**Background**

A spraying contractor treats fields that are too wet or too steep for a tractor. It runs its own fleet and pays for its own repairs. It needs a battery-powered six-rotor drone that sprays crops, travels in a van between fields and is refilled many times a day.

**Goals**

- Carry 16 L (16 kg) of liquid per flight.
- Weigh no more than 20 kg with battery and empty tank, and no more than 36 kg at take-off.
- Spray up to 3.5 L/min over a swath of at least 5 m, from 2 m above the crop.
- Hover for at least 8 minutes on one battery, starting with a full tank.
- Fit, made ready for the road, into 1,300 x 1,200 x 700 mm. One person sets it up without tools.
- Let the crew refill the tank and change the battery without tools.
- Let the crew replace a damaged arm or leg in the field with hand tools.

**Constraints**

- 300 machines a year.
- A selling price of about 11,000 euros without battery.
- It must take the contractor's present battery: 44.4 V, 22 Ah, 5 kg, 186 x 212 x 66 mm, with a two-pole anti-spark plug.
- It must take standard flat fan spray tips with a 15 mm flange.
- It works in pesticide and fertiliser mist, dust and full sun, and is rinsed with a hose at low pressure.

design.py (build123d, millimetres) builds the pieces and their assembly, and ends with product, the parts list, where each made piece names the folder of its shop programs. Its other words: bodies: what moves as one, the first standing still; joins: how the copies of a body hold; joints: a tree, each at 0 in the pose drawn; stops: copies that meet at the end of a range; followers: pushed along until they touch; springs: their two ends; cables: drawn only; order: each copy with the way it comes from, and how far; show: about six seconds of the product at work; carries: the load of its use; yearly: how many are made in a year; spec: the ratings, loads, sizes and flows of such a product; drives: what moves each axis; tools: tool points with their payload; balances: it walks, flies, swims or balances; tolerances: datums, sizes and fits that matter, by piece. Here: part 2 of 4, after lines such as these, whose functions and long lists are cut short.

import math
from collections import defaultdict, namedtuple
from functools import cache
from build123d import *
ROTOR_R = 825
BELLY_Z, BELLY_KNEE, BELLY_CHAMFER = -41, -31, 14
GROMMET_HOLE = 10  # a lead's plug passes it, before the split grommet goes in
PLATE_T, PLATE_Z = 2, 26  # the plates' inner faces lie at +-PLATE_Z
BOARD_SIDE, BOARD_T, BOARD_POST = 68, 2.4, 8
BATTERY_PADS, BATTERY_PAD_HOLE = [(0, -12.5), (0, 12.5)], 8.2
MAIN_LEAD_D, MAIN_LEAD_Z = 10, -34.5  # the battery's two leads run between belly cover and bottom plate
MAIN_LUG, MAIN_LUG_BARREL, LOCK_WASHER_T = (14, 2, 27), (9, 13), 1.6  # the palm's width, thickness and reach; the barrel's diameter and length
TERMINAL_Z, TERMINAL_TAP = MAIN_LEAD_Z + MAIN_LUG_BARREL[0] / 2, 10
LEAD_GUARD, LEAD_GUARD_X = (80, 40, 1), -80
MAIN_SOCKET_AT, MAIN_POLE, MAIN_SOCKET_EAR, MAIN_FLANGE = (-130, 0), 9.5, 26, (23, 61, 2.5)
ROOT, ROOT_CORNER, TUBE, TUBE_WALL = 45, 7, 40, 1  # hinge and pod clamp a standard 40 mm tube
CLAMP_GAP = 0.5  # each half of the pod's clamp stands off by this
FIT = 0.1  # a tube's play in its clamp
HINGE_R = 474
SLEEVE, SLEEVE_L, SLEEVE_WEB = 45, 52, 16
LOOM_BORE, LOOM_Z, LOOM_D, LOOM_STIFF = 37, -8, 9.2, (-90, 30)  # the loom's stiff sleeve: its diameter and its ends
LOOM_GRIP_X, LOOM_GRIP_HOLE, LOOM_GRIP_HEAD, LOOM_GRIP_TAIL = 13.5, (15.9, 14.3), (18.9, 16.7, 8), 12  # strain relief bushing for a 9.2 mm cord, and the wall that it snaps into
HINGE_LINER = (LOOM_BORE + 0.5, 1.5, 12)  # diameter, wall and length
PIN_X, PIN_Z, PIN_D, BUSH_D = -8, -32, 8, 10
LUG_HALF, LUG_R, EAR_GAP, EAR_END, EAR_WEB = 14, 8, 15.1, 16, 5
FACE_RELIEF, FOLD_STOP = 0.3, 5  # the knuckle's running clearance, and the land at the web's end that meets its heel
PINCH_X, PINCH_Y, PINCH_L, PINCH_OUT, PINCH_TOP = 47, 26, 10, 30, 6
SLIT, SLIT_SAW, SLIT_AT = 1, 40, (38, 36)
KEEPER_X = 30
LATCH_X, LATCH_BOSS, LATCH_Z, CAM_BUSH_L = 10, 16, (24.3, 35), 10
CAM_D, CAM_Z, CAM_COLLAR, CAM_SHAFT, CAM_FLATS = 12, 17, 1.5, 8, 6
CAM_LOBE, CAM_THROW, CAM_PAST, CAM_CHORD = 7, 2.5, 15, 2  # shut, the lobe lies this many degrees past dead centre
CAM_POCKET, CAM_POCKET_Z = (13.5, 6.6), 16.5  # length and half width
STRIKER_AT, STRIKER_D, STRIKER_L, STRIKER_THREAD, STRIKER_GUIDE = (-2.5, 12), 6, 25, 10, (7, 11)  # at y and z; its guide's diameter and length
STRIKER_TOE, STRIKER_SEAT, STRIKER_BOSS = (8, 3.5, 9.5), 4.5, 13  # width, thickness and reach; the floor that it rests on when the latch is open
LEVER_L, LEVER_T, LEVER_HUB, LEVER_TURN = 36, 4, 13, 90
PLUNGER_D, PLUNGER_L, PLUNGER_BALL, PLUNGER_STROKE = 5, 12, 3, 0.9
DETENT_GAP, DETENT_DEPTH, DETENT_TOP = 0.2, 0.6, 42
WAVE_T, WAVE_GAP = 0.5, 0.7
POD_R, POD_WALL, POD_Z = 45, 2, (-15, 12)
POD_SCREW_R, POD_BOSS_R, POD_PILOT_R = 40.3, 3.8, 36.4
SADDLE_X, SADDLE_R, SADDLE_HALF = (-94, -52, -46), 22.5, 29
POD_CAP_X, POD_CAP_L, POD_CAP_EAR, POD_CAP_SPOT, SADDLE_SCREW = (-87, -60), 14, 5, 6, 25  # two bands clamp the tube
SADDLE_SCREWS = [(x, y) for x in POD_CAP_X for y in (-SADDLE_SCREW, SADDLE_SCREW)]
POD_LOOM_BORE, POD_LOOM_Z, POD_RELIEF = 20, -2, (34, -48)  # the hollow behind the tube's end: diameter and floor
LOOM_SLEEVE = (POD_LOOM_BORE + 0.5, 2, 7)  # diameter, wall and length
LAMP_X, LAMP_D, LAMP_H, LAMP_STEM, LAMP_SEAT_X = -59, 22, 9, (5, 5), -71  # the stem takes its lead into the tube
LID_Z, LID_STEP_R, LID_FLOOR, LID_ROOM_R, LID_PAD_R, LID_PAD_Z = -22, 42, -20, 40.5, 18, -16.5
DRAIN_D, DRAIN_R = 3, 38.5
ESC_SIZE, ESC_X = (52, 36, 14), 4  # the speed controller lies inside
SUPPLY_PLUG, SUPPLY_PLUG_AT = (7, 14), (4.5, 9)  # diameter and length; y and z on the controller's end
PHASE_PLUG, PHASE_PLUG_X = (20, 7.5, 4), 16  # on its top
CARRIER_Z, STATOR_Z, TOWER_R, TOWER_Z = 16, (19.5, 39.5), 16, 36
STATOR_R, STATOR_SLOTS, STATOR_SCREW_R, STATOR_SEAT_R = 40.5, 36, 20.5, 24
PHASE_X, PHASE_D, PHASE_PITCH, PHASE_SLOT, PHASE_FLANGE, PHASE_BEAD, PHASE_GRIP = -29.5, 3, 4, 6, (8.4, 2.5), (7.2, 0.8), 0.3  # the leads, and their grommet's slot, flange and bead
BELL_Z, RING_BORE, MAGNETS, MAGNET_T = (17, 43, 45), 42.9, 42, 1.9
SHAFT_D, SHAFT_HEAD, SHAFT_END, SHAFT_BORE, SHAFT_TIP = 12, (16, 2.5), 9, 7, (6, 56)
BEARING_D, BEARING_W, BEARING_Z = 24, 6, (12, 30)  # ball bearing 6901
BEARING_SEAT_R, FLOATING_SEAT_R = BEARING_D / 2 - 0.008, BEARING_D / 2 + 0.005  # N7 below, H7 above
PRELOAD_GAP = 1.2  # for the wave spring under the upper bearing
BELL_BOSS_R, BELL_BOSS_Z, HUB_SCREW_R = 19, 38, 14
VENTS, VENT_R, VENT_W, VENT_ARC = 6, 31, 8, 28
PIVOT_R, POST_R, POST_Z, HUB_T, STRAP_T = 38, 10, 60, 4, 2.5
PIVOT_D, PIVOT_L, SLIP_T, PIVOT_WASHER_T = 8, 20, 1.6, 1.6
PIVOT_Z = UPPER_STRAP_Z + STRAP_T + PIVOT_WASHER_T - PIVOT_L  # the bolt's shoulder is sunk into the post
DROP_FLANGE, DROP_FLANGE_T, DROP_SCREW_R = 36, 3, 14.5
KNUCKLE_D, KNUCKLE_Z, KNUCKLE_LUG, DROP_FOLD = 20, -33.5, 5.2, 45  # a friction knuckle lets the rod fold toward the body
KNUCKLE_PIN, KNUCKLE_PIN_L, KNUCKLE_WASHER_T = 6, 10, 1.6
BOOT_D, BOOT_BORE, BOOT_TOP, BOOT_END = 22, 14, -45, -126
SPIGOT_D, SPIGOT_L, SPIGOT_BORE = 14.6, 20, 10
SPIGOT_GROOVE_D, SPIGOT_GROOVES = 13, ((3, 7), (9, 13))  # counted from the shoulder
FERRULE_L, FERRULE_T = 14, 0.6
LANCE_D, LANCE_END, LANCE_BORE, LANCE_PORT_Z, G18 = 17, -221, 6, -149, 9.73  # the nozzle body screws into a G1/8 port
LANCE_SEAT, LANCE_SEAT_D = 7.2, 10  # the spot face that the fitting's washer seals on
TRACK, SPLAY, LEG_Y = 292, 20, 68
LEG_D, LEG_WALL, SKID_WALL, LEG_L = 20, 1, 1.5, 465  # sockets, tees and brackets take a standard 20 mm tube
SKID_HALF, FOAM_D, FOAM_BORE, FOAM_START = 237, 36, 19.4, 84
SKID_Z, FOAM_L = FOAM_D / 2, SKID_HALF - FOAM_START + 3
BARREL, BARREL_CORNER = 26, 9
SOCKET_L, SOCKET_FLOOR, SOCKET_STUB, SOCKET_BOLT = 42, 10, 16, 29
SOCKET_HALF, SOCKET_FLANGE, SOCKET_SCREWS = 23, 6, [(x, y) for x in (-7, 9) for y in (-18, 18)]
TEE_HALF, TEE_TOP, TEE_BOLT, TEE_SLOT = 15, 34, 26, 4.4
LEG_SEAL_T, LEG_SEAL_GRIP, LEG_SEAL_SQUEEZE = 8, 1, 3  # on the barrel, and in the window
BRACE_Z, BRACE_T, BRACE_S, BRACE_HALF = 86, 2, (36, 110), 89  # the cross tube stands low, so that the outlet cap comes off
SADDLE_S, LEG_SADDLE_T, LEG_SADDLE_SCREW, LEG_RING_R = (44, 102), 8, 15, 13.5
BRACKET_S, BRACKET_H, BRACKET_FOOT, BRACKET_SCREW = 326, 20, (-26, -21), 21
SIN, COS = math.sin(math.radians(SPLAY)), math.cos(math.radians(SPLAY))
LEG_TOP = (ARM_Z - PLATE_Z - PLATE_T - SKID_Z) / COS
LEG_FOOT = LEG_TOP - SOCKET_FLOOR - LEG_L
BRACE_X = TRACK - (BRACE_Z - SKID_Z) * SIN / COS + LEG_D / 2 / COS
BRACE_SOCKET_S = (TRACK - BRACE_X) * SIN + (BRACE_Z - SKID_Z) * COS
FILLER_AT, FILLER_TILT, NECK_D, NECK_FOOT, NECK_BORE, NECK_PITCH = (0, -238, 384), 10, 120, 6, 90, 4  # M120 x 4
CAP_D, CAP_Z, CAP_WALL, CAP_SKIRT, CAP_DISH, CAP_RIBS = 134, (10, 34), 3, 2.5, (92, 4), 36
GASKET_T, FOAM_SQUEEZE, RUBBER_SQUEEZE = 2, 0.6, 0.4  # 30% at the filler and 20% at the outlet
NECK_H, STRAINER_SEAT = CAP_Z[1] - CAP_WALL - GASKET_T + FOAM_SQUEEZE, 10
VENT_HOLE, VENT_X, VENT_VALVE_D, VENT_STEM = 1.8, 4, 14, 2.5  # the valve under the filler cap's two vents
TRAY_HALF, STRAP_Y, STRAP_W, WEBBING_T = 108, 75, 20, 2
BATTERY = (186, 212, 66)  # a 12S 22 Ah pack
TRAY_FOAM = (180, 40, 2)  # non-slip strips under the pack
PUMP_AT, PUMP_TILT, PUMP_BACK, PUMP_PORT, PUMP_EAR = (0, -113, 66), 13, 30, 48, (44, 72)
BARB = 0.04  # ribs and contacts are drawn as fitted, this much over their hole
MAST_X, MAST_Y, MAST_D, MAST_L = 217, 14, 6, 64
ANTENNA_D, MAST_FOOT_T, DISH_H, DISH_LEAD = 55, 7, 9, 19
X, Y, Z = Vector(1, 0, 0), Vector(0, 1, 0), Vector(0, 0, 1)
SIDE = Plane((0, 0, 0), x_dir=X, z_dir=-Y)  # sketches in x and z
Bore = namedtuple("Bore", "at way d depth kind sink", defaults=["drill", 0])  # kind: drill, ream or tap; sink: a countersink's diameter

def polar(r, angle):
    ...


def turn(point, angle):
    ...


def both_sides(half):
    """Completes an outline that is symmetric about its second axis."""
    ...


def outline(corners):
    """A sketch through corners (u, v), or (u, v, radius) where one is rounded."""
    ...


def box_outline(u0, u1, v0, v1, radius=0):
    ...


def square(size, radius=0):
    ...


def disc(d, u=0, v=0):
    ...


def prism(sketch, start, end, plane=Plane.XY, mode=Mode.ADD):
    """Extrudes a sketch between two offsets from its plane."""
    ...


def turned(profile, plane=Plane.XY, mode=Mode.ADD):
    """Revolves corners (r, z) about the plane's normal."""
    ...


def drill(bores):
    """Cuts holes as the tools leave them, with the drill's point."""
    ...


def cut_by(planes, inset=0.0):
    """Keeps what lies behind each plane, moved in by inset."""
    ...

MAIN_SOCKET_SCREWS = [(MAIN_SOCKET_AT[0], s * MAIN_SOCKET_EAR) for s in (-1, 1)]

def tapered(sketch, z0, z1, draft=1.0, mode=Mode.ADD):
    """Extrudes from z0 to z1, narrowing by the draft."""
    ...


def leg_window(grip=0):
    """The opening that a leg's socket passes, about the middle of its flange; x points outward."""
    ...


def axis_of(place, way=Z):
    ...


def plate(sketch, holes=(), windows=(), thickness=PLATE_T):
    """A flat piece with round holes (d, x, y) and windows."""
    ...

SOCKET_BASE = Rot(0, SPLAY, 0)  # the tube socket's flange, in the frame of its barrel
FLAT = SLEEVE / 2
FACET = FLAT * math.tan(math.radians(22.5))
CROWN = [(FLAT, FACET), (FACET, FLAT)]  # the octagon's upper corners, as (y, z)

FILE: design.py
def sleeve_holes(way):
    """Pinch screws across the slits and the keeper that enters the tube; way is the side of the face."""
    holes = [Bore((way * KEEPER_X, 0, FLAT), -Z, 3, 3, "tap")]
    for y in (-PINCH_Y, PINCH_Y):
        holes += [Bore((way * PINCH_X, y, PINCH_TOP), -Z, 3.4, PINCH_TOP - 0.6), Bore((way * PINCH_X, y, 0), -Z, 3, 8, "tap")]
    return holes


def sleeve(way):
    """Adds what both halves share: an octagonal sleeve, still solid, with a pinch lug on each side of its mouth."""
    prism(outline(both_sides([(FACET, -FLAT), (FLAT, -FACET), *CROWN])), *sorted((0, way * SLEEVE_L)), Plane.YZ)
    lugs = outline(both_sides([(FLAT, -FACET), (PINCH_OUT, PINCH_OUT - FLAT - FACET), (PINCH_OUT, PINCH_TOP)]))
    prism(lugs, *sorted((way * (SLEEVE_L - PINCH_L), way * SLEEVE_L)), Plane.YZ)


def slit_runs(way):
    """The path of the slitting saw's middle, on each side of the mouth."""
    return [[(way * (SLIT_AT[0] + reach), s * SLIT_AT[1], 0) for reach in (SLIT_SAW, 0, SLIT_SAW)] for s in (-1, 1)]


def sleeve_bores(way):
    seat, mouth = (TUBE + FIT) / 2, SLEEVE_L
    turned([(0, way * SLEEVE_WEB), (seat, way * SLEEVE_WEB), (seat, way * (mouth - 0.5)), (seat + 0.5, way * mouth), (0, way * mouth)], Plane.YZ, Mode.SUBTRACT)
    with BuildSketch(Plane.XY.offset(-SLIT / 2)) as slits:
        for start, end, _ in slit_runs(way):
            SlotArc(Edge.make_line(start, end), SLIT_SAW)
    extrude(slits.sketch, SLIT, mode=Mode.SUBTRACT)


LEVER_Z = LATCH_Z[1] + WAVE_GAP
DETENT_X, DETENT_Z = LATCH_X - LEVER_HUB - DETENT_GAP, LEVER_Z + LEVER_T / 2  # the plunger's nose
INNER_HINGE_HOLES = [*sleeve_holes(-1), Bore((PIN_X, LUG_HALF, PIN_Z), -Y, BUSH_D, 2 * LUG_HALF, "ream"), Bore((LATCH_X, 0, LATCH_Z[1]), -Z, BUSH_D, LATCH_Z[1] - LATCH_Z[0], "ream"),
                     Bore((PIN_X - LUG_R, 0, DETENT_Z), X, PLUNGER_D, DETENT_X - PIN_X + LUG_R, "tap")]
OUTER_HINGE_HOLES = [*sleeve_holes(1), Bore((PIN_X, FLAT, PIN_Z), -Y, PIN_D, SLEEVE, "ream"), Bore((STRIKER_SEAT, *STRIKER_AT), X, STRIKER_GUIDE[0], SLEEVE_WEB - STRIKER_SEAT, "ream")]


def make_inner_hinge():
    with BuildPart() as half:
        sleeve(-1)
        root = FACET + FLAT - LUG_HALF
        prism(outline(both_sides([(LUG_HALF, PIN_Z - LUG_R), (LUG_HALF, -root, 5.5), (FLAT, -FACET)])), PIN_X - LUG_R, 0, Plane.YZ)
        # The lug's nose is round; its square heel stops the folded arm
        with BuildSketch(SIDE) as nose:
            add(box_outline(PIN_X, 1, PIN_Z - LUG_R - 1, PIN_Z))
            add(disc(2 * LUG_R, PIN_X, PIN_Z), mode=Mode.SUBTRACT)
        extrude(nose.sketch, FLAT, both=True, mode=Mode.SUBTRACT)
        boss = box_outline(PIN_X - LUG_R, LATCH_X + LATCH_BOSS / 2, -LATCH_BOSS / 2, LATCH_BOSS / 2, LATCH_BOSS / 2)
        prism(boss, *LATCH_Z)
        prism(boss & box_outline(-FLAT, 0, -FLAT, FLAT), FLAT, LATCH_Z[0])
        prism(boss & box_outline(-FLAT, DETENT_X - DETENT_GAP, -FLAT, FLAT), LATCH_Z[1], DETENT_TOP)  # holds the plunger, and stops the lever
        sleeve_bores(-1)
        prism(disc(LOOM_BORE), -SLEEVE_WEB, 0, Plane.YZ, Mode.SUBTRACT)
        drill(INNER_HINGE_HOLES)
    return half.part


def striker_post(width):
    """From round the striker's shank up through the crown, in y and z."""
    y, z = STRIKER_AT
    return outline([(y - width / 2, z - width / 2, width / 2), (y + width / 2, z - width / 2, width / 2), (y + width / 2, SLEEVE), (y - width / 2, SLEEVE)])


def grip_section(d, flats):
    return disc(d) & box_outline(-d, d, -flats / 2, flats / 2)


def make_outer_hinge():
    with BuildPart() as half:
        low = PIN_Z - LUG_R
        heel = -FLAT - 2.5
        ear = [(PIN_X - LUG_R, PIN_Z + LUG_R, LUG_R), (PIN_X - LUG_R, low, LUG_R), (1, low), (EAR_END, heel), (EAR_END, 0), (0, 0), (0, PIN_Z + LUG_R)]
        prism(outline(ear), -FLAT, FLAT, SIDE)
        prism(box_outline(-EAR_GAP, EAR_GAP, low - 1, 0), -FLAT, 0, Plane.YZ, Mode.SUBTRACT)
        prism(box_outline(-EAR_GAP, EAR_GAP, low - 9, -FLAT, 5.5), EAR_WEB, EAR_END, Plane.YZ, Mode.SUBTRACT)
        sleeve(1)
        sleeve_bores(1)
        # The halves meet on their crowns; below these the face stands back, so that the knuckle turns freely
        relief = [(EAR_GAP, low + FOLD_STOP, 3.2), (EAR_GAP, PIN_Z + LUG_R), (FLAT, PIN_Z + LUG_R), (FLAT, FACET)]
        prism(outline(both_sides(relief)), 0, FACE_RELIEF, Plane.YZ, Mode.SUBTRACT)
        with BuildSketch(Plane.YZ) as room:  # for the loom, and the head of its grip
            add(disc(LOOM_BORE) & box_outline(-FLAT, FLAT, -FLAT, CAM_POCKET_Z - 2))
            add(striker_post(STRIKER_BOSS), mode=Mode.SUBTRACT)
            offset(amount=-3.2)
            offset(amount=3.2)
        extrude(room.sketch, LOOM_GRIP_X, mode=Mode.SUBTRACT)
        prism(Pos(0, LOOM_Z) * grip_section(*LOOM_GRIP_HOLE), LOOM_GRIP_X, SLEEVE_WEB, Plane.YZ, Mode.SUBTRACT)
        prism(striker_post(STRIKER_TOE[0] + 0.2), 0, STRIKER_SEAT, Plane.YZ, Mode.SUBTRACT)
        # The cam turns in this pocket; open, it leaves beside the striker's toe
        length, side = CAM_POCKET
        prism(outline([(0, -side), (length, -side, 3.2), (length, side, 3.2), (0, side)]), CAM_POCKET_Z, FLAT, mode=Mode.SUBTRACT)
        drill(OUTER_HINGE_HOLES)
    return half.part


# Turned pieces are lists of corners (r, z)
PIN_R, PIN_HEAD, PIN_GROOVE = PIN_D / 2 - 0.015, (11, 2), (6, 0.75)
PIN_L, PIN_CLIP_Z, PIN_CENTRE = SLEEVE + 3, SLEEVE + 0.1, 1.8
HINGE_PIN = [(PIN_R - 0.4, PIN_L), (PIN_R, PIN_L - 0.4), (PIN_R, 0), (PIN_HEAD[0] / 2, 0), (PIN_HEAD[0] / 2, -PIN_HEAD[1])]


def make_hinge_pin():
    with BuildPart() as pin:
        turned([(0, PIN_L - PIN_CENTRE), (PIN_CENTRE * math.tan(math.radians(30)), PIN_L), *HINGE_PIN, (0, -PIN_HEAD[1])])
        prism(disc(2 * PIN_D) - disc(PIN_GROOVE[0]), PIN_CLIP_Z, PIN_CLIP_Z + PIN_GROOVE[1], mode=Mode.SUBTRACT)
    return pin.part


CAM_TOP, CAM_R, CAM_CUT_Z = LEVER_Z + LEVER_T, CAM_SHAFT / 2 - 0.02, LATCH_Z[0] - CAM_COLLAR
LATCH_CAM = [(CAM_R - 0.4, CAM_TOP), (CAM_R, CAM_TOP - 0.4), (CAM_R, LATCH_Z[0]), (CAM_D / 2, LATCH_Z[0]), (CAM_D / 2, CAM_Z)]
CAM_HOLES = [Bore((0, 0, CAM_TOP), -Z, 3, 8, "tap")]


def make_latch_cam():
    """An eccentric half-moon under a collar and a shaft with two flats. It draws the striker against its springs, and stops past dead centre"""
    with BuildPart() as cam:
        turned([(0, CAM_TOP), *LATCH_CAM, (0, CAM_Z)])
        moon = disc(CAM_LOBE, *polar(CAM_THROW, 180 + CAM_PAST)) & box_outline(-CAM_D, -CAM_CHORD, -CAM_D, CAM_D)
        prism(square(2 * CAM_D) - moon, CAM_Z, CAM_CUT_Z, mode=Mode.SUBTRACT)
        for s in (-1, 1):
            prism(box_outline(-CAM_D, CAM_D, *sorted((s * CAM_FLATS / 2, s * CAM_D))), LEVER_Z, CAM_TOP, mode=Mode.SUBTRACT)
        drill(CAM_HOLES)
    return cam.part


STRIKER_R = STRIKER_GUIDE[0] / 2 - 0.05
STRIKER = [(STRIKER_D / 2 - 0.6, STRIKER_L), (STRIKER_D / 2, STRIKER_L - 0.6), (STRIKER_D / 2, STRIKER_GUIDE[1] + 0.4), (STRIKER_R, STRIKER_GUIDE[1]), (STRIKER_R, 0)]


def make_latch_striker():
    """A sliding bolt with a hardened toe, whose back lies on z = 0"""
    width, thick, reach = STRIKER_TOE
    with BuildPart() as striker:
        turned([(0, STRIKER_L), *STRIKER, (0, 0)])
        prism(disc(2 * reach) & box_outline(-width / 2, 2 * reach, -width / 2, width / 2, width / 2), -thick, 0)
    return striker.part


def make_latch_lever():
    """At each end of its quarter turn a lug meets the hinge, and the plunger's ball drops into a notch."""
    side, reach = LATCH_BOSS / 2, LEVER_HUB + 3.5
    lug = [(-reach, side, 0.5), (0, side), (0, LEVER_HUB - 0.2), (-reach, side + 3.5, 1.5)]
    apex = LEVER_HUB - DETENT_DEPTH - PLUNGER_BALL / 2 * (math.sqrt(2) - 1)
    with BuildSketch() as shape:
        Circle(LEVER_HUB)
        add(outline(both_sides([(5, 0), (3.5, LEVER_L - 12, 20), (6.5, LEVER_L, 3.5)])), rotation=-90)
        add([outline(lug), outline([(y, x, *radius) for x, y, *radius in lug])])
        for a in (180, 180 + LEVER_TURN):
            add(outline([(apex, 0, 0.5), (apex + 2, -2), (apex + 2, 2)]), rotation=a, mode=Mode.SUBTRACT)
    with BuildSketch() as slot:
        Circle(CAM_SHAFT / 2 + 0.1)
        Rectangle(CAM_D, CAM_FLATS + 0.15, mode=Mode.INTERSECT)
    return plate(shape.sketch, windows=[slot.sketch], thickness=LEVER_T)


def make_hinge_liner():
    """Keeps the loom off the metal where the joint opens."""
    d, wall, length = HINGE_LINER
    return tube(d, wall, 0, length)


TUBE_START, TUBE_END = HINGE_R + SLEEVE_WEB, ROTOR_R + SADDLE_X[1]
ARM_TUBE_HOLES = [Bore((x, 0, TUBE / 2), -Z, 3.2, 2) for x in (HINGE_R + KEEPER_X, *(ROTOR_R + x for x in POD_CAP_X))] + [Bore((ROTOR_R + LAMP_X, 0, -TUBE / 2), Z, LAMP_STEM[0] + 0.5, 2)]


def tube(outside, wall, start, end, plane=Plane.XY, holes=()):
    with BuildPart() as part:
        prism(disc(outside) - disc(outside - 2 * wall), start, end, plane)
        if holes:
            drill(holes)
    return part.part


def make_arm_tube():
    return tube(TUBE, TUBE_WALL, TUBE_START, TUBE_END, Plane.YZ, ARM_TUBE_HOLES)


# ---------------------------------------------------------------- motor pod and rotor
POD_SCREWS = [polar(POD_SCREW_R, a) for a in (45, 135, 225, 315)]
POD_HOLES = [*[Bore((*p, POD_Z[1]), -Z, 3.4, POD_Z[1] - POD_Z[0]) for p in POD_SCREWS], *[Bore((*p, -CLAMP_GAP), -Z, 3, 7.5, "tap") for p in SADDLE_SCREWS],
             Bore((LAMP_X, 0, -SADDLE_R), Z, LAMP_STEM[0] + 0.1, 3)]


def saddle_section(way, ear):
    """Half of the tube's clamp, with an ear of that thickness on each side; way is 1 above the axis and -1 below."""
    with BuildSketch() as section:
        Circle(SADDLE_R)
        add(box_outline(-SADDLE_HALF, SADDLE_HALF, -ear - CLAMP_GAP, ear + CLAMP_GAP))
        fillet(section.vertices().filter_by(lambda v: abs(v.X) < SADDLE_R and abs(v.Y) > 1), 5.5 if way < 0 else 3.1)
        if way > 0:
            add(outline(both_sides([(12, SADDLE_R - 4), (4, SADDLE_R + 0.5)])))  # the keeper screw's seat
        add(box_outline(-POD_R, POD_R, *sorted((way * CLAMP_GAP, way * POD_R))), mode=Mode.INTERSECT)
    return section.sketch


def make_motor_pod():
    mouth, seat, back = SADDLE_X
    with BuildPart() as pod:
        with BuildSketch(Plane.XY.offset(POD_Z[0])) as plan:
            Circle(POD_R)
            add(box_outline(back, 0, -SADDLE_HALF, SADDLE_HALF))
            fillet(plan.vertices().filter_by(lambda v: back + 1 < v.X < -1), 7)
        extrude(amount=POD_Z[1] - POD_Z[0])
        prism(saddle_section(-1, 7.5), mouth, back, Plane.YZ)
        flank = polar(SADDLE_R, 2 * math.degrees(math.atan(LAMP_D / 2 / SADDLE_R)) - 90)
        prism(outline(both_sides([(LAMP_D / 2, -SADDLE_R), flank])), LAMP_SEAT_X, back, Plane.YZ)  # the lamp's seat
        with BuildSketch(Plane.YZ.offset(seat)) as wall:  # it shuts the tube's end
            Circle(SADDLE_R)
            add(box_outline(-SADDLE_HALF, SADDLE_HALF, -CLAMP_GAP - 1, -CLAMP_GAP))
            fillet(wall.vertices().filter_by(lambda v: abs(v.X) < SADDLE_R and v.Y > -CLAMP_GAP - 0.5 and v.Y < -0.1), 5.5)
        extrude(amount=back - seat)
        with BuildSketch(Plane.XY.offset(POD_Z[0])) as room:
            Circle(POD_R - POD_WALL)
            with Locations(*POD_SCREWS):
                Circle(POD_BOSS_R, mode=Mode.SUBTRACT)
            fillet(room.vertices().filter_by(lambda v: abs(v.Y) > 1), 5.5)
        extrude(amount=POD_Z[1] - POD_Z[0], mode=Mode.SUBTRACT)
        prism(disc(TUBE + FIT), mouth, seat, Plane.YZ, Mode.SUBTRACT)
        prism(disc(POD_RELIEF[0]), seat, POD_RELIEF[1], Plane.YZ, Mode.SUBTRACT)
        prism(disc(POD_LOOM_BORE, 0, POD_LOOM_Z), seat, -POD_R + 5, Plane.YZ, Mode.SUBTRACT)
        drill(POD_HOLES)
    return pod.part


def make_loom_sleeve():
    """Lines the hole that the leads enter the pod by."""
    d, wall, length = LOOM_SLEEVE
    return tube(d, wall, 0, length)


POD_CAP_HOLES = [*[Bore((0, y, POD_CAP_EAR + CLAMP_GAP), -Z, 3.4, POD_CAP_EAR) for y in (-SADDLE_SCREW, SADDLE_SCREW)], Bore((0, 0, SADDLE_R + 0.5), -Z, 3, 3, "tap")]


def make_pod_cap():
    with BuildPart() as cap:
        prism(saddle_section(1, POD_CAP_EAR) - disc(TUBE + FIT), -POD_CAP_L / 2, POD_CAP_L / 2, Plane.YZ)
        for hole in POD_CAP_HOLES[:-1]:
            prism(disc(POD_CAP_SPOT, *hole.at[:2]), hole.at[2], SADDLE_R, mode=Mode.SUBTRACT)
        drill(POD_CAP_HOLES)
    return cap.part


DROP_SCREWS = [polar(DROP_SCREW_R, a) for a in (45, 225)]
LID_TOP = POD_Z[0] + 1.5
LID_SINK, LID_SINK_Z = 6.4, LID_Z + 3
LID_SIDE = [(LID_STEP_R - 1, LID_Z), (LID_STEP_R, LID_Z + 1), (LID_STEP_R, LID_SINK_Z), (POD_R - 0.8, LID_SINK_Z), (POD_R - 0.3, LID_SINK_Z + 0.5), (POD_R - 0.3, POD_Z[0])]
LID_PILOT = [(POD_PILOT_R - 0.4, LID_TOP), (POD_PILOT_R, LID_TOP - 0.4), (POD_PILOT_R, POD_Z[0])]
LID_HOLES = [*[Bore((*p, LID_Z), Z, 3.4, POD_Z[0] - LID_Z) for p in POD_SCREWS], *[Bore((*p, LID_Z), Z, 3, LID_PAD_Z - LID_Z, "tap") for p in DROP_SCREWS],
             *[Bore((x, 0, LID_Z), Z, DRAIN_D, LID_FLOOR - LID_Z) for x in (-DRAIN_R, DRAIN_R)]]


def make_pod_lid():
    """Its middle pad takes the speed controller's heat. It drains at both ends, with the arm spread or folded."""
    with BuildPart() as lid:
        turned([(0, LID_Z), *LID_SIDE, *LID_PILOT[::-1], (0, LID_TOP)])
        with BuildSketch(Plane.XY.offset(LID_FLOOR)) as room:
            Circle(LID_ROOM_R)
            with Locations(*POD_SCREWS):
                Circle(POD_BOSS_R + 2, mode=Mode.SUBTRACT)
            fillet(room.vertices().filter_by(lambda v: abs(v.Y) > 1), 6.5)
        extrude(amount=LID_TOP - LID_FLOOR, mode=Mode.SUBTRACT)
        prism(disc(2 * LID_PAD_R), LID_FLOOR, LID_PAD_Z)
        with BuildSketch(Plane.XY.offset(LID_Z)):
            with PolarLocations(POD_SCREW_R + 4, 4, start_angle=45):
                SlotCenterToCenter(8, LID_SINK)
        extrude(amount=LID_SINK_Z - LID_Z, mode=Mode.SUBTRACT)
        drill(LID_HOLES)
    return lid.part


STATOR_SCREWS = [polar(STATOR_SCREW_R, a) for a in (0, 120, 240)]
CARRIER_LOW, CARRIER_RIB = POD_Z[1] - 1.5, BEARING_D / 2 - 1.5
CARRIER_TOP = [(TOWER_R - 0.5, TOWER_Z), (TOWER_R - 0.02, TOWER_Z - 0.5), (TOWER_R - 0.02, STATOR_Z[0]), (STATOR_SEAT_R, STATOR_Z[0]),
               (STATOR_SEAT_R, CARRIER_Z), (POD_R, CARRIER_Z), (POD_R, POD_Z[1])]
CARRIER_PILOT = [(POD_PILOT_R - 0.4, CARRIER_LOW), (POD_PILOT_R, CARRIER_LOW + 0.4), (POD_PILOT_R, POD_Z[1])]
CARRIER_BORE = [(FLOATING_SEAT_R + 0.4, TOWER_Z), (FLOATING_SEAT_R, TOWER_Z - 0.4), (FLOATING_SEAT_R, BEARING_Z[1] - PRELOAD_GAP),
                (CARRIER_RIB, BEARING_Z[1] - PRELOAD_GAP), (CARRIER_RIB, BEARING_Z[0] + BEARING_W)]
CARRIER_LOW_BORE = [(BEARING_SEAT_R + 0.4, CARRIER_LOW), (BEARING_SEAT_R, CARRIER_LOW + 0.4), (BEARING_SEAT_R, BEARING_Z[0] + BEARING_W), CARRIER_BORE[-1]]
CARRIER_HOLLOW = (15, 34.5, 14)  # the groove that lightens it: radii and roof
CARRIER_HOLES = [*[Bore((*p, POD_Z[1]), Z, 3, CARRIER_Z - POD_Z[1], "tap") for p in POD_SCREWS],
                 *[Bore((*p, CARRIER_HOLLOW[2]), Z, 3, STATOR_Z[0] - CARRIER_HOLLOW[2], "tap") for p in STATOR_SCREWS]]


def oblong(width):
    """Round the three phase leads, which stand in a row along y."""
    return box_outline(-width / 2, width / 2, -PHASE_PITCH - width / 2, PHASE_PITCH + width / 2, width / 2)


def make_stator_carrier():
    inner, outer, roof = CARRIER_HOLLOW
    with BuildPart() as carrier:
        turned([*CARRIER_TOP, *CARRIER_PILOT[::-1], *CARRIER_LOW_BORE[:-1], *CARRIER_BORE[::-1]])
        prism(disc(2 * outer) - disc(2 * inner), CARRIER_LOW, roof, mode=Mode.SUBTRACT)
        prism(Pos(PHASE_X, 0) * oblong(PHASE_SLOT), roof, CARRIER_Z, mode=Mode.SUBTRACT)
        drill(CARRIER_HOLES)
    return carrier.part


PHASE_GROMMET_Z = (CARRIER_HOLLOW[2] - PHASE_FLANGE[1], CARRIER_Z + PHASE_BEAD[1])


def make_phase_grommet(bore=True):
    """It is tight in its slot and on each lead, so what falls through the rotor's vents stays out of the pod."""
    (low, high), roof = PHASE_GROMMET_Z, CARRIER_HOLLOW[2]
    with BuildPart() as grommet:
        prism(oblong(PHASE_FLANGE[0]), low, roof)
        prism(oblong(PHASE_SLOT + PHASE_GRIP), roof, CARRIER_Z)
        tapered(oblong(PHASE_BEAD[0]), CARRIER_Z, high, 40)  # the bead's lead-in
        if bore:
            with BuildSketch(Plane.XY.offset(low)):
                with GridLocations(0, PHASE_PITCH, 1, 3):
                    Circle((PHASE_D - PHASE_GRIP) / 2)
            extrude(amount=high - low, mode=Mode.SUBTRACT)
    return grommet.part


HUB_SCREWS = [polar(HUB_SCREW_R, a) for a in (45, 135, 225, 315)]
SPIGOT_Z, BELL_SEAT = STATOR_Z[1] + 0.2, RING_BORE + 0.045

BELL_UNDER = [(7.5, TOWER_Z), (7.5, BELL_BOSS_Z), (BELL_BOSS_R, BELL_BOSS_Z), (BELL_BOSS_R, SPIGOT_Z),
              (BELL_SEAT - 0.4, SPIGOT_Z), (BELL_SEAT, SPIGOT_Z + 0.4), (BELL_SEAT, BELL_Z[1]), (POD_R, BELL_Z[1])]
BELL_TOP = [(POD_R - 1, BELL_Z[2]), (POD_R, BELL_Z[2] - 1), (POD_R, BELL_Z[1])]
BELL_HOLLOW = STATOR_R + 0.3
BELL_HOLES = [Bore((*p, BELL_Z[2]), -Z, 4, BELL_Z[2] - BELL_BOSS_Z, "tap") for p in HUB_SCREWS]


def make_rotor_cap():
    with BuildPart() as cap:
        turned([(SHAFT_D / 2, TOWER_Z), *BELL_UNDER, *BELL_TOP[1::-1], (SHAFT_D / 2, BELL_Z[2])])
        prism(disc(2 * BELL_HOLLOW) - disc(2 * BELL_BOSS_R), SPIGOT_Z, BELL_Z[1], mode=Mode.SUBTRACT)
        with BuildSketch(Plane.XY.offset(BELL_Z[1])):
            for k in range(VENTS):
                SlotArc(Edge.make_circle(VENT_R, start_angle=k * 360 / VENTS - VENT_ARC / 2, end_angle=k * 360 / VENTS + VENT_ARC / 2), VENT_W)
        extrude(amount=BELL_Z[2] - BELL_Z[1], mode=Mode.SUBTRACT)
        drill(BELL_HOLES)
    return cap.part


SHAFT_TOP, SHAFT_K5, CLIP_GROOVE = BELL_Z[2] + SHAFT_HEAD[1], SHAFT_D / 2 + 0.003, (11.5, 1.1)
SHAFT = [(SHAFT_D / 2 - 0.5, SHAFT_END), (SHAFT_K5, SHAFT_END + 0.5), (SHAFT_K5, TOWER_Z + 0.5), (SHAFT_D / 2 + 0.018, TOWER_Z + 1), (SHAFT_D / 2 + 0.018, BELL_Z[2]),
         (SHAFT_HEAD[0] / 2 - 0.02, BELL_Z[2]), (SHAFT_HEAD[0] / 2 - 0.02, SHAFT_TOP)]
SHAFT_HOLE = Bore((0, 0, SHAFT_END), Z, SHAFT_BORE, BELL_Z[1] - SHAFT_END)


def make_rotor_shaft():
    """Its head takes the thrust from the cap and centres the hub."""
    with BuildPart() as shaft:
        turned([(0, SHAFT_END), *SHAFT, (0, SHAFT_TOP)])
        prism(disc(SHAFT_TIP[0]), SHAFT_TOP, SHAFT_TIP[1])
        prism(disc(2 * SHAFT_D) - disc(CLIP_GROOVE[0]), BEARING_Z[0] - CLIP_GROOVE[1], BEARING_Z[0], mode=Mode.SUBTRACT)
        drill([SHAFT_HOLE])
    return shaft.part


PIVOTS = [(-PIVOT_R, 0), (PIVOT_R, 0)]
HUB_HOLES = [*[Bore((*p, PIVOT_Z), -Z, 6, PIVOT_Z - BELL_Z[2], "tap") for p in PIVOTS], *[Bore((*p, BELL_Z[2] + HUB_T), -Z, 4.5, HUB_T) for p in HUB_SCREWS],
             Bore((0, 0, BELL_Z[2] + HUB_T), -Z, SHAFT_HEAD[0], HUB_T, "ream")]


def make_propeller_hub():
    with BuildPart() as hub:
        with BuildSketch(Plane.XY.offset(BELL_Z[2])) as foot:
            Circle(BELL_BOSS_R)
            SlotCenterToCenter(2 * PIVOT_R, 2 * POST_R)
            fillet(foot.vertices().filter_by(lambda v: abs(v.X) < BELL_BOSS_R), 8)
        extrude(amount=HUB_T)
        with BuildSketch(Plane.XY.offset(BELL_Z[2])):
            with Locations(*PIVOTS):
                Circle(POST_R)
        extrude(amount=POST_Z - BELL_Z[2])
        for p in PIVOTS:
            prism(disc(PIVOT_D, *p), PIVOT_Z, POST_Z, mode=Mode.SUBTRACT)
        drill(HUB_HOLES)
    return hub.part


STRAP_HOLES = [Bore((*p, STRAP_T), -Z, PIVOT_D, STRAP_T, "ream") for p in PIVOTS]


def hub_strap_blank():
    shape = box_outline(-PIVOT_R - POST_R, PIVOT_R + POST_R, -POST_R, POST_R, POST_R)
    windows = [Pos(x, 0) * box_outline(-8, 8, -4.5, 4.5, 4) for x in (-18, 18)]
    return plate(shape, [(9, 0, 0)], windows, STRAP_T)


def make_hub_strap():
    """One over and one under the blades: they set the two blades' pulls against each other, and load each bolt in double shear."""
    with BuildPart() as strap:
        add(hub_strap_blank())
        drill(STRAP_HOLES)
    return strap.part


# ---------------------------------------------------------------- nozzle drop
DROP_FLANGE_Z, KNUCKLE_COLLAR_Z, KNUCKLE_FACE = LID_Z - DROP_FLANGE_T, BOOT_TOP + 2, KNUCKLE_WASHER_T / 2


def spigot(shoulder, way):
    """A plug for the rubber boot, from its tip to the shoulder."""
    tip = shoulder + way * SPIGOT_L
    return [(SPIGOT_D / 2 - 1, tip), (SPIGOT_D / 2, tip - way * 3), (SPIGOT_D / 2, shoulder)]


def spigot_grooves(shoulder, way):
    return [sorted(shoulder + way * s for s in groove) for groove in SPIGOT_GROOVES]


def barbs(shoulder, way):
    """Cuts the grooves that the ferrule presses the rubber into."""
    for ends in spigot_grooves(shoulder, way):
        prism(disc(BOOT_D) - disc(SPIGOT_GROOVE_D), *ends, mode=Mode.SUBTRACT)


DROP_MOUNT = [(KNUCKLE_D / 2 - 4, KNUCKLE_Z - 6.5), (KNUCKLE_D / 2, KNUCKLE_Z - 2.5), (KNUCKLE_D / 2, DROP_FLANGE_Z), (DROP_FLANGE / 2, DROP_FLANGE_Z), (DROP_FLANGE / 2, LID_Z)]
DROP_MOUNT_HOLES = [*[Bore((*p, LID_Z), -Z, 3.4, DROP_FLANGE_T) for p in DROP_SCREWS], Bore((0, KNUCKLE_FACE, KNUCKLE_Z), Y, 5, KNUCKLE_D / 2 - KNUCKLE_FACE, "tap")]
KNUCKLE = [*spigot(BOOT_TOP, -1), (BOOT_D / 2, BOOT_TOP), (BOOT_D / 2, KNUCKLE_COLLAR_Z), (KNUCKLE_D / 2, KNUCKLE_COLLAR_Z), (KNUCKLE_D / 2, DROP_FLANGE_Z)]
KNUCKLE_HOLES = [Bore((0, 0, BOOT_TOP - SPIGOT_L), Z, SPIGOT_BORE, SPIGOT_L - 4), Bore((0, -KNUCKLE_FACE - KNUCKLE_LUG, KNUCKLE_Z), Y, KNUCKLE_PIN + 0.05, KNUCKLE_LUG)]
LANCE = [*spigot(BOOT_END, 1), (LANCE_D / 2, BOOT_END), (LANCE_D / 2, LANCE_END)]
LANCE_HOLES = [Bore((0, 0, BOOT_END + SPIGOT_L), -Z, SPIGOT_BORE, SPIGOT_L + 10), Bore((0, 0, LANCE_END), Z, G18, 8, "tap"), Bore((0, 0, LANCE_END), Z, LANCE_BORE, LANCE_PORT_Z - LANCE_END + 4),
               Bore((-LANCE_SEAT, 0, LANCE_PORT_Z), X, 5, LANCE_SEAT - LANCE_BORE / 4, "tap")]
BOOT_ENDS = (BOOT_END + FERRULE_T, BOOT_TOP - FERRULE_T)


def make_drop_mount():
    """A flange under the pod, with one cheek of the knuckle."""
    with BuildPart() as mount:
        turned([(0, DROP_MOUNT[0][1]), *DROP_MOUNT, (0, LID_Z)])
        prism(box_outline(-KNUCKLE_D, KNUCKLE_D, -KNUCKLE_D, KNUCKLE_FACE), BOOT_TOP, DROP_FLANGE_Z, mode=Mode.SUBTRACT)
        drill(DROP_MOUNT_HOLES)
    return mount.part


def make_drop_knuckle():
    """The other cheek. One of its two heels meets the flange when the rod is plumb, the other when it is folded."""
    heel = DROP_FLANGE_Z - KNUCKLE_Z
    relief = [(2, heel), turn((-2, heel), DROP_FOLD), turn((-KNUCKLE_D / 2, heel), DROP_FOLD), (-KNUCKLE_D, 2 * heel), (2, 2 * heel)]
    with BuildPart() as knuckle:
        turned([(0, KNUCKLE[0][1]), *KNUCKLE, (0, DROP_FLANGE_Z)])
        prism(square(2 * KNUCKLE_D) - box_outline(-KNUCKLE_D, KNUCKLE_D, -KNUCKLE_FACE - KNUCKLE_LUG, -KNUCKLE_FACE), KNUCKLE_COLLAR_Z, DROP_FLANGE_Z, mode=Mode.SUBTRACT)
        prism(Pos(0, KNUCKLE_Z) * outline(relief), 0, KNUCKLE_D, SIDE, Mode.SUBTRACT)
        barbs(BOOT_TOP, -1)
        drill(KNUCKLE_HOLES)
    return knuckle.part


def make_drop_boot():
    return tube(BOOT_D, (BOOT_D - BOOT_BORE) / 2, *BOOT_ENDS)


def make_lance():
    with BuildPart() as lance:
        turned([(0, LANCE[0][1]), *LANCE, (0, LANCE_END)])
        barbs(BOOT_END, 1)
        prism(disc(LANCE_SEAT_D, 0, LANCE_PORT_Z), -LANCE_D, -LANCE_SEAT, Plane.YZ, Mode.SUBTRACT)
        drill(LANCE_HOLES)
    return lance.part


# ---------------------------------------------------------------- landing gear
def cross_hole(z, half):
    return Bore((0, half, z), -Y, 3.2, 2 * half)


LEG_HOLES = [cross_hole(s, LEG_D / 2) for s in (TEE_BOLT, LEG_TOP - SOCKET_BOLT)]
CROSS_TUBE_HOLES = [cross_hole(s * (BRACE_X - SOCKET_BOLT), LEG_D / 2) for s in (-1, 1)]
SKID_HOLES = [Bore((LEG_D / 2, y, 0), -X, 3.2, LEG_D) for y in (-LEG_Y, LEG_Y)]


def make_leg():
    return tube(LEG_D, LEG_WALL, LEG_FOOT, LEG_FOOT + LEG_L, holes=LEG_HOLES)


def make_cross_tube():
    return tube(LEG_D, LEG_WALL, SOCKET_FLOOR - BRACE_X, BRACE_X - SOCKET_FLOOR, holes=CROSS_TUBE_HOLES)


def make_skid():
    return tube(LEG_D, SKID_WALL, -SKID_HALF, SKID_HALF, SIDE, SKID_HOLES)


def make_skid_foam():
    return tube(FOAM_D, (FOAM_D - FOAM_BORE) / 2, 0, FOAM_L)


def tube_seat(floor, mouth, plane=Plane.XY):
    """Cuts a seat for a leg tube, with its lead-in."""
    r, lead = (LEG_D + FIT) / 2, math.copysign(0.5, mouth - floor)
    turned([(0, floor), (r, floor), (r, mouth - lead), (r + 0.5, mouth), (0, mouth)], plane, Mode.SUBTRACT)


def barrel_slit_runs(mouth, end):
    """The path of the slitting saw's middle on each side of a barrel, from its mouth."""
    x, start = BARREL / 2 + SLIT_SAW / 2 - 6, mouth + math.copysign(SLIT_SAW / 2, mouth - end)
    return [[(s * x, 0, z) for z in (start, end, start)] for s in (-1, 1)]


def slit_barrel(runs):
    """Cuts the slits that the cross bolt draws shut on the tube."""
    with BuildSketch(SIDE.offset(-SLIT / 2)) as slits:
        for start, end, _ in runs:
            SlotArc(Edge.make_line(start[::2], end[::2]), SLIT_SAW)
    extrude(slits.sketch, SLIT, mode=Mode.SUBTRACT)


SOCKET_SLITS, TEE_SLITS = barrel_slit_runs(-SOCKET_L, -SOCKET_BOLT - 3), barrel_slit_runs(TEE_TOP, TEE_BOLT)
SOCKET_HOLES = [*[Bore((SOCKET_BASE * Pos(*p)).position, -axis_of(SOCKET_BASE), 3, SOCKET_FLANGE, "tap") for p in SOCKET_SCREWS], cross_hole(-SOCKET_BOLT, BARREL / 2)]


def make_tube_socket():
    """Holds a tube at the legs' splay: under the body, and on the brace plates."""
    half = BARREL / 2
    with BuildPart() as socket:
        prism(square(BARREL, BARREL_CORNER), -SOCKET_L, -SOCKET_STUB)
        prism(square(BARREL), -SOCKET_STUB, 10)
        rise = half * SIN / COS
        prism(outline([(-half, rise), (half, -rise), (half, -rise - SOCKET_FLANGE / COS), (-half, rise - SOCKET_FLANGE / COS)]), -SOCKET_HALF, SOCKET_HALF, SIDE)
        cut_by([Plane(SOCKET_BASE)])
        tube_seat(-SOCKET_FLOOR, -SOCKET_L)
        slit_barrel(SOCKET_SLITS)
        drill(SOCKET_HOLES)
    return socket.part


def make_leg_seal():
    """Self-adhesive closed-cell foam under a socket's flange: it grips the barrel, and fills the window in the belly"""
    middle = (SOCKET_FLANGE + LEG_SEAL_T / 2) * SIN / COS
    hole = Pos(middle, 0) * box_outline(-BARREL / 2, BARREL / 2, LEG_SEAL_GRIP - BARREL / 2, BARREL / 2 - LEG_SEAL_GRIP, 1)
    return plate(leg_window(LEG_SEAL_SQUEEZE), windows=[hole], thickness=LEG_SEAL_T)


TEE_HOLES = [cross_hole(TEE_BOLT, BARREL / 2), Bore((BARREL / 2, 0, 0), -X, 3.2, BARREL)]


def make_skid_tee():
    half = BARREL / 2
    with BuildPart() as tee:
        prism(outline(both_sides([(half, -half, BARREL_CORNER), (half, half)])), -TEE_HALF, TEE_HALF, SIDE)
        prism(square(BARREL, BARREL_CORNER), half, TEE_TOP)
        prism(disc(LEG_D + FIT), -TEE_HALF, TEE_HALF, SIDE, Mode.SUBTRACT)
        tube_seat(LEG_FOOT, TEE_TOP)
        slit_barrel(TEE_SLITS)
        prism(box_outline(-TEE_SLOT / 2, TEE_SLOT / 2, -BARREL, 0), -TEE_HALF, TEE_HALF, SIDE, Mode.SUBTRACT)  # the same for the skid
        drill(TEE_HOLES)
    return tee.part


BRACE_SOCKET_SCREWS = [(y, BRACE_SOCKET_S + x) for x, y in SOCKET_SCREWS]
BRACE_SADDLE_SCREWS = [(y + v, s) for y in (-LEG_Y, LEG_Y) for s in SADDLE_S for v in (-LEG_SADDLE_SCREW, LEG_SADDLE_SCREW)]


def make_brace_plate():
    low, high = BRACE_S
    shape = outline(both_sides([(28, low + 16, 12), (46, low, 4), (BRACE_HALF, low, 4), (BRACE_HALF, low + 16, 4), (LEG_Y + 6, low + 26, 8), (LEG_Y + 6, high - 26, 8),
                                (BRACE_HALF, high - 16, 4), (BRACE_HALF, high, 4), (46, high, 4), (34, high - 11, 10)]))
    return plate(shape, [(3.4, *p) for p in BRACE_SOCKET_SCREWS + BRACE_SADDLE_SCREWS], thickness=BRACE_T)


LEG_SADDLE_TOP = LEG_D / 2 - 0.4  # it stands off the plate, so that its screws clamp the leg
LEG_SADDLE_HOLES = [Bore((LEG_SADDLE_TOP, y, LEG_SADDLE_T / 2), -X, 3, 8.1, "tap") for y in (-LEG_SADDLE_SCREW, LEG_SADDLE_SCREW)]


def leg_saddle_outline():
    r, ear = (LEG_D + FIT) / 2, LEG_SADDLE_SCREW + 4
    half = [(r, -LEG_D / 2, r), (r, LEG_SADDLE_TOP), (ear, LEG_SADDLE_TOP), (ear, 1.5, 1), (LEG_RING_R - 0.4, 1.5), (LEG_RING_R - 0.4, 0.4 - LEG_RING_R, LEG_RING_R - 0.4)]
    return Rot(0, 0, -90) * outline(both_sides(half))


def make_leg_saddle():
    with BuildPart() as saddle:
        prism(leg_saddle_outline(), 0, LEG_SADDLE_T)
        drill(LEG_SADDLE_HOLES)
    return saddle.part


BRACKET_LUG, BRACKET_SLIT, BRACKET_PINCH = 6.5, 3.4, -17.5
BRACKET_HOLES = [Bore((BRACKET_FOOT[1], BRACKET_SCREW, 0), -X, 6.6, 5), Bore((BRACKET_LUG, BRACKET_PINCH, 0), -X, 3.4, 5), Bore((-BRACKET_SLIT / 2, BRACKET_PINCH, 0), -X, 3, 5, "tap")]


def make_tank_bracket():
    sole, top = BRACKET_FOOT
    with BuildPart() as bracket:
        with BuildSketch() as shape:
            Circle(LEG_RING_R)
            add(outline([(0, -5), (0, 5), (top, 5), (top, BRACKET_SCREW + 8), (sole, BRACKET_SCREW + 8), (sole, -5)]))
            add(box_outline(-BRACKET_LUG, BRACKET_LUG, BRACKET_PINCH - 4, 0))
            fillet(shape.vertices().filter_by(lambda v: sole + 1 < v.X < 10 and BRACKET_PINCH < v.Y < 6), 3.1)
            Circle((LEG_D + FIT) / 2, mode=Mode.SUBTRACT)
            add(box_outline(-BRACKET_SLIT / 2, BRACKET_SLIT / 2, -30, 0), mode=Mode.SUBTRACT)
        extrude(amount=BRACKET_H / 2, both=True)
        drill(BRACKET_HOLES)
    return bracket.part


# ---------------------------------------------------------------- antenna masts
MAST_FOOT_Z = ROOT / 2 + MAST_FOOT_T
MAST_FOOT_HOLES = [Bore((0, MAST_Y, MAST_FOOT_Z), -Z, MAST_D + FIT, MAST_FOOT_T + 2)]
MAST_FOOT_L = 14


def mast_foot_outline():
    side = ROOT / 2 + 0.3  # room for the glue on a cast face
    return outline(both_sides([(side, ROOT / 2, ROOT_CORNER), (side, 8), (side + 2, 8), (side + 2, MAST_FOOT_Z, ROOT_CORNER)]))


def make_mast_foot():
    with BuildPart() as foot:
        prism(mast_foot_outline(), -MAST_FOOT_L / 2, MAST_FOOT_L / 2, Plane.YZ)
        drill(MAST_FOOT_HOLES)
    return foot.part


MAST_ENDS = (-MAST_FOOT_T, MAST_L + DISH_H)
DISH = [(4.5, 0), (5, 0.5), (5, DISH_H - 2), (ANTENNA_D / 2, DISH_H - 2), (ANTENNA_D / 2, DISH_H)]
DISH_HOLES = [Bore((0, 0, 0), Z, MAST_D + FIT, DISH_H), Bore((0, DISH_LEAD, DISH_H), -Z, GROMMET_HOLE, 2)]


def make_mast():
    with BuildPart() as mast:
        prism(disc(MAST_D), *MAST_ENDS)
    return mast.part


def make_antenna_dish():
    with BuildPart() as dish:
        turned([(0, 0), *DISH, (0, DISH_H)])
        drill(DISH_HOLES)
    return dish.part


# ---------------------------------------------------------------- bought units
def make_stator():
    """Laminations and windings on their hub."""
    low, high = STATOR_Z
    with BuildPart() as stator:
        turned([(TOWER_R, low), (28, low), (28, high), (25, high), (25, low + 2.5), (TOWER_R, low + 2.5)])
        with BuildSketch(Plane.XY.offset(low)):
            with PolarLocations(STATOR_R - 0.9, STATOR_SLOTS):
                Rectangle(1.6, 5.6)
        extrude(amount=high - low)
        with BuildSketch(Plane.XY.offset(BELL_Z[0])):
            with PolarLocations(0, STATOR_SLOTS):
                add(outline([(27.5, -2.1), (39, -3), (39, 3), (27.5, 2.1)]))
        extrude(amount=high - low + 5)
        drill([Bore((*p, low + 2.5), -Z, 3.4, 2.5) for p in STATOR_SCREWS])
    return stator.part


def make_magnet_ring():
    with BuildPart() as bell:
        prism(disc(2 * POD_R) - disc(2 * RING_BORE), *BELL_Z[:2])
        with BuildSketch(Plane.XY.offset(STATOR_Z[0])):
            with PolarLocations(RING_BORE - MAGNET_T / 2 + 0.1, MAGNETS):
                Rectangle(MAGNET_T + 0.2, 4.8)
        extrude(amount=STATOR_Z[1] - STATOR_Z[0])
    return bell.part


def module(length, width, height, sockets=()):
    """A boxed module standing on z = 0, with a recessed socket for each (x, y) on its sides."""
    with BuildPart() as case:
        prism(box_outline(-length / 2, length / 2, -width / 2, width / 2, 3), 0, height)
        chamfer(case.edges().group_by(Axis.Z)[-1], 1)
        for x, y in sockets:
            with Locations((x, y, height / 2)):
                Box(8, 8, 4, mode=Mode.SUBTRACT)
    return case.part


def make_speed_controller():
    """The supply, the signal and the lamp are plugged into its end, the motor into its top."""
    (length, _, height), (d, long), (y, z) = ESC_SIZE, SUPPLY_PLUG, SUPPLY_PLUG_AT
    with BuildPart() as controller:
        add(module(*ESC_SIZE, [(-length / 2, s * 13) for s in (-1, 1)]))
        for s in (-1, 1):
            prism(disc(d, s * y, z), -length / 2, long / 2 - length / 2, Plane.YZ, Mode.SUBTRACT)
        prism(Pos(PHASE_PLUG_X, 0) * keyed(PHASE_PLUG[0] - 2, PHASE_PLUG[1] - 2), height - 7, height, mode=Mode.SUBTRACT)
    return controller.part


def make_lamp():
    """Its base lies on z = 0."""
    d, length = LAMP_STEM
    with BuildPart() as lamp:
        turned([(1.2, 0), (1.2, -length), (d / 2, -length), (d / 2, 0), (LAMP_D / 2, 0), (LAMP_D / 2, LAMP_H, LAMP_H - 1), (0, LAMP_H), (0, 0)])
    return lamp.part


def make_supply_plug():
    """Slim enough to pass the outer hinge's wall and the loom's sleeve."""
    d, length = SUPPLY_PLUG
    with BuildPart() as plug:
        turned([(0, -length / 2), (d / 2 + BARB / 2, -length / 2, 0.5), (d / 2 + BARB / 2, length / 2, 1), (0, length / 2)])
    return plug.part


FC_SIZE, PMU_SIZE, HUB_SIZE, RADIO_SIZE, RECEIVER_SIZE, PUMP_DRIVER_SIZE = (72, 48, 16), (30, 48, 14), (34, 60, 13), (34, 56, 20), (26, 38, 11), (34, 47, 24)


def make_flight_controller():
    return module(*FC_SIZE, [(x * FC_SIZE[0] / 2, y) for x in (-1, 1) for y in (-16, -5, 5, 16)])


def make_power_module():
    return module(*PMU_SIZE, [(-PMU_SIZE[0] / 2, y) for y in (-12, 12)])


def make_bus_hub():
    return module(*HUB_SIZE, [(-HUB_SIZE[0] / 2, y) for y in (-20, -7, 7, 20)])


def make_receiver():
    return module(*RECEIVER_SIZE, [(-RECEIVER_SIZE[0] / 2, 0)])


def make_radio():
    with BuildPart() as radio:
        add(module(*RADIO_SIZE, [(-RADIO_SIZE[0] / 2, 0)]))
        with BuildSketch(Plane.XY.offset(RADIO_SIZE[2])):  # its fan
            Circle(13)
            Circle(5, mode=Mode.SUBTRACT)
            with PolarLocations(9, 7):
                Rectangle(10, 1.5, rotation=25, mode=Mode.SUBTRACT)
        extrude(amount=-5, mode=Mode.SUBTRACT)
    return radio.part


def make_pump_driver():
    with BuildPart() as driver:
        add(module(*PUMP_DRIVER_SIZE))
        prism(box_outline(-7, 7, -33, 33, 3), 0, 2)
        drill([Bore((0, y, 2), -Z, 3.5, 2) for y in (-28.5, 28.5)])
    return driver.part


def keyed(length, width):
    """The section of an XT plug: two corners are cut off, so that it fits one way."""
    return outline(both_sides([(width / 2, -length / 2), (width / 2, length / 2 - width / 3), (width / 6, length / 2)]))


def xt_socket(length, width, height):
    with BuildPart() as socket:
        prism(keyed(length, width), 0, height)
        prism(keyed(length - 2, width - 2), height - 7, height, mode=Mode.SUBTRACT)
    return socket.part


def xt_plug(length, width, height):
    with BuildPart() as plug:
        prism(keyed(length - 2 + BARB, width - 2 + BARB), -7, 0)
        prism(keyed(length, width), 0, height)
    return plug.part


XT90, QS10 = (20.7, 10.3, 13), (40, 18, 20)
ARM_PLUG_H, MAIN_PLUG_H, MAIN_SOCKET_BACK = 7, 18, 12


def make_arm_socket():
    return xt_socket(*XT90)


def make_arm_plug():
    return xt_plug(*XT90[:2], ARM_PLUG_H)


def make_phase_plug():
    return xt_plug(*PHASE_PLUG)


def make_main_socket():
    """Its flange lies on z = 0. Behind it, each pole has a solder cup that faces the board."""
    (length, width, height), (across, along, thick) = QS10, MAIN_FLANGE
    with BuildPart() as socket:
        add(Pos(0, 0, -MAIN_SOCKET_BACK) * xt_socket(length, width, height))
        prism(box_outline(-across / 2, across / 2, -along / 2, along / 2, 4) - keyed(length - 2, width - 2), 0, thick)
        drill([Bore((0, y, thick), -Z, 3.2, thick) for _, y in MAIN_SOCKET_SCREWS])
        for y in (-MAIN_POLE, MAIN_POLE):
            prism(disc(MAIN_LEAD_D, y, BELLY_Z - MAIN_LEAD_Z), 2, width / 2, Plane.YZ, Mode.SUBTRACT)
    return socket.part


def make_main_plug():
    return xt_plug(*QS10[:2], MAIN_PLUG_H)


def make_board_terminal():
    """A tapped hexagon on z = 0, whose pin and shoulder are soldered to the board."""
    high = BOARD_POST - PLATE_Z - TERMINAL_Z
    with BuildPart() as terminal:
        with BuildSketch():
            RegularPolygon(MAIN_LUG[0] / 2, 6, major_radius=False)
        extrude(amount=high)
        prism(disc(BATTERY_PAD_HOLE - 0.2), high, high + BOARD_T + 0.5)
        prism(disc(6), 0, TERMINAL_TAP, mode=Mode.SUBTRACT)
    return terminal.part


def make_main_lug():
    """Its palm lies on z = 0, and the lead leaves along x."""
    (width, thick, reach), (d, length) = MAIN_LUG, MAIN_LUG_BARREL
    with BuildPart() as lug:
        prism(outline([(-width / 2, -width / 2, width / 2), (width / 2, -width / 2), (width / 2, width / 2), (-width / 2, width / 2, width / 2)]) - disc(6.4), 0, thick)
        loft([Plane.YZ.offset(x) * box_outline(-w / 2, w / 2, 0, h, r) for x, w, h, r in ((width / 2, width, thick, 0.4), (reach - length, d, d, d / 2 - 0.1))])
        prism(disc(d, 0, d / 2) - disc(d - 2, 0, d / 2), reach - length, reach, Plane.YZ)
    return lug.part


def make_lead_guard():
    length, width, thickness = LEAD_GUARD
    return plate(box_outline(-length / 2, length / 2, -width / 2, width / 2), thickness=thickness)


def make_battery():
    """Two bricks of six cells in one sleeve."""
    width, length, height = BATTERY
    with BuildPart() as pack:
        prism(outline(both_sides([(width / 2, 0, 4), (width / 2, height, 4), (2, height), (0, height - 2)])), -length / 2, length / 2, SIDE)
    return pack.part


def make_tray_foam():
    length, width, thickness = TRAY_FOAM
    return plate(box_outline(-length / 2, length / 2, -width / 2, width / 2), thickness=thickness)


def make_battery_strap():
    half, low, high = BATTERY[0] / 2, -TRAY_FOAM[2] - PLATE_T, BATTERY[2]
    with BuildPart() as strap:
        prism(outline(both_sides([(half + WEBBING_T, low - WEBBING_T, 1), (half + WEBBING_T, high + WEBBING_T, 4 + WEBBING_T)])), -STRAP_W / 2, STRAP_W / 2, SIDE)
        prism(outline(both_sides([(half, low), (half, high, 4)])), -STRAP_W / 2, STRAP_W / 2, SIDE, Mode.SUBTRACT)
    return strap.part


def make_strainer():
    """Its rim stands inside the neck, so that the gasket seals on the neck itself."""
    with BuildPart() as basket:
        r, rim, deep = NECK_BORE / 2 - 0.2, NECK_H - STRAINER_SEAT - FOAM_SQUEEZE / 2, 45
        turned([(0, -deep), (r - 9, -deep), (r, -7), (r, 0), (r + 3, 0), (r + 3, rim), (r + 1.8, rim), (r + 1.8, 1.2), (r - 1.2, 1.2), (r - 1.2, -7), (r - 10, 1 - deep), (0, 1 - deep)])
        with BuildSketch(Plane.XY.offset(-deep)):
            with GridLocations(6, 1, 9, 1):
                Rectangle(1.5, 50)
        extrude(amount=1, mode=Mode.SUBTRACT)
    return basket.part


def make_vent_valve():
    """Its rim lies under the cap, on z = 0. It lets air in as the pump draws, and liquid presses it shut."""
    r, stem = VENT_VALVE_D / 2, VENT_STEM / 2
    with BuildPart() as valve:
        turned([(0, -2), (3, -1.7), (r, -0.3), (r, 0.2), (r - 0.8, 0.2), (r - 1.5, -0.3), (stem, -0.8), (stem, CAP_WALL), (stem + 0.7, CAP_WALL), (stem - 0.4, CAP_WALL + 1.2), (0, CAP_WALL + 1.2)])
    return valve.part


PUMP_HEAD, PUMP_D, PUMP_L = (52, 44, 66), 56, 164


def make_pump():
    """Head down, with its two ports to the sides, five cover screws in front and two ears behind."""
    (width, depth, high), (ear, ear_z) = PUMP_HEAD, PUMP_EAR
    with BuildPart() as pump:
        prism(outline(both_sides([(width / 2 - 12, 11, 4), (width / 2, 27, 8), (width / 2, high + 14)])), -depth / 2, depth / 2, SIDE)
        turned([(0, high), (PUMP_D / 2 - 2, high), (PUMP_D / 2 - 2, PUMP_L - 28), (PUMP_D / 2 - 1, PUMP_L - 28), (PUMP_D / 2 - 1, PUMP_L, 3), (0, PUMP_L)])
        prism(box_outline(-ear - 8, ear + 8, ear_z - 8, ear_z + 8, 7), -PUMP_BACK, 6 - PUMP_BACK, SIDE)
        prism(box_outline(-20, 20, ear_z - 8, ear_z + 8), -PUMP_BACK, 0, SIDE)
        for x, z in ((0, 17), (-20, 34), (20, 34), (-21, 60), (21, 60)):
            prism(disc(6, x, z), depth / 2, depth / 2 + 2, SIDE)
        prism(disc(16, 0, PUMP_PORT), -width / 2 - 8, width / 2 + 8, Plane.YZ)
        prism(disc(G18, 0, PUMP_PORT), -width / 2 - 8, width / 2 + 8, Plane.YZ, Mode.SUBTRACT)
        turned([(0, high - 10), (10, high - 10), (10, high + 12), (20, high + 12), (20, PUMP_L - 14), (4.02, PUMP_L - 14), (4.02, PUMP_L - 4), (0, PUMP_L - 4)], mode=Mode.SUBTRACT)
        prism(disc(20) - disc(8.04), high + 2, high + 12)
        drill([Bore((x, PUMP_BACK, ear_z), -Y, 4.5, 6) for x in (-ear, ear)])
    return pump.part


def make_pump_rotor():
    """Armature, shaft and the eccentric that works the diaphragm."""
    high = PUMP_HEAD[2]
    with BuildPart() as rotor:
        turned([(0, high), (4, high), (4, high + 12), (7, high + 12), (7, high + 20), (19, high + 20), (19, PUMP_L - 20), (4, PUMP_L - 20), (4, PUMP_L - 4.04), (0, PUMP_L - 4.04)])
        prism(disc(14, 2, 0), high - 8, high + 1)
    return rotor.part


def push_in_end(plane, start, tube_d=8):
    """Adds a push-in mouth with its release collar along the plane's normal."""
    turned([(0, start), (7, start), (7, start + 15), (5.5, start + 15), (5.5, start + 16), (7, start + 16), (7, start + 18), (0, start + 18)], plane)
    prism(disc(tube_d), start + 2, start + 18, plane, Mode.SUBTRACT)
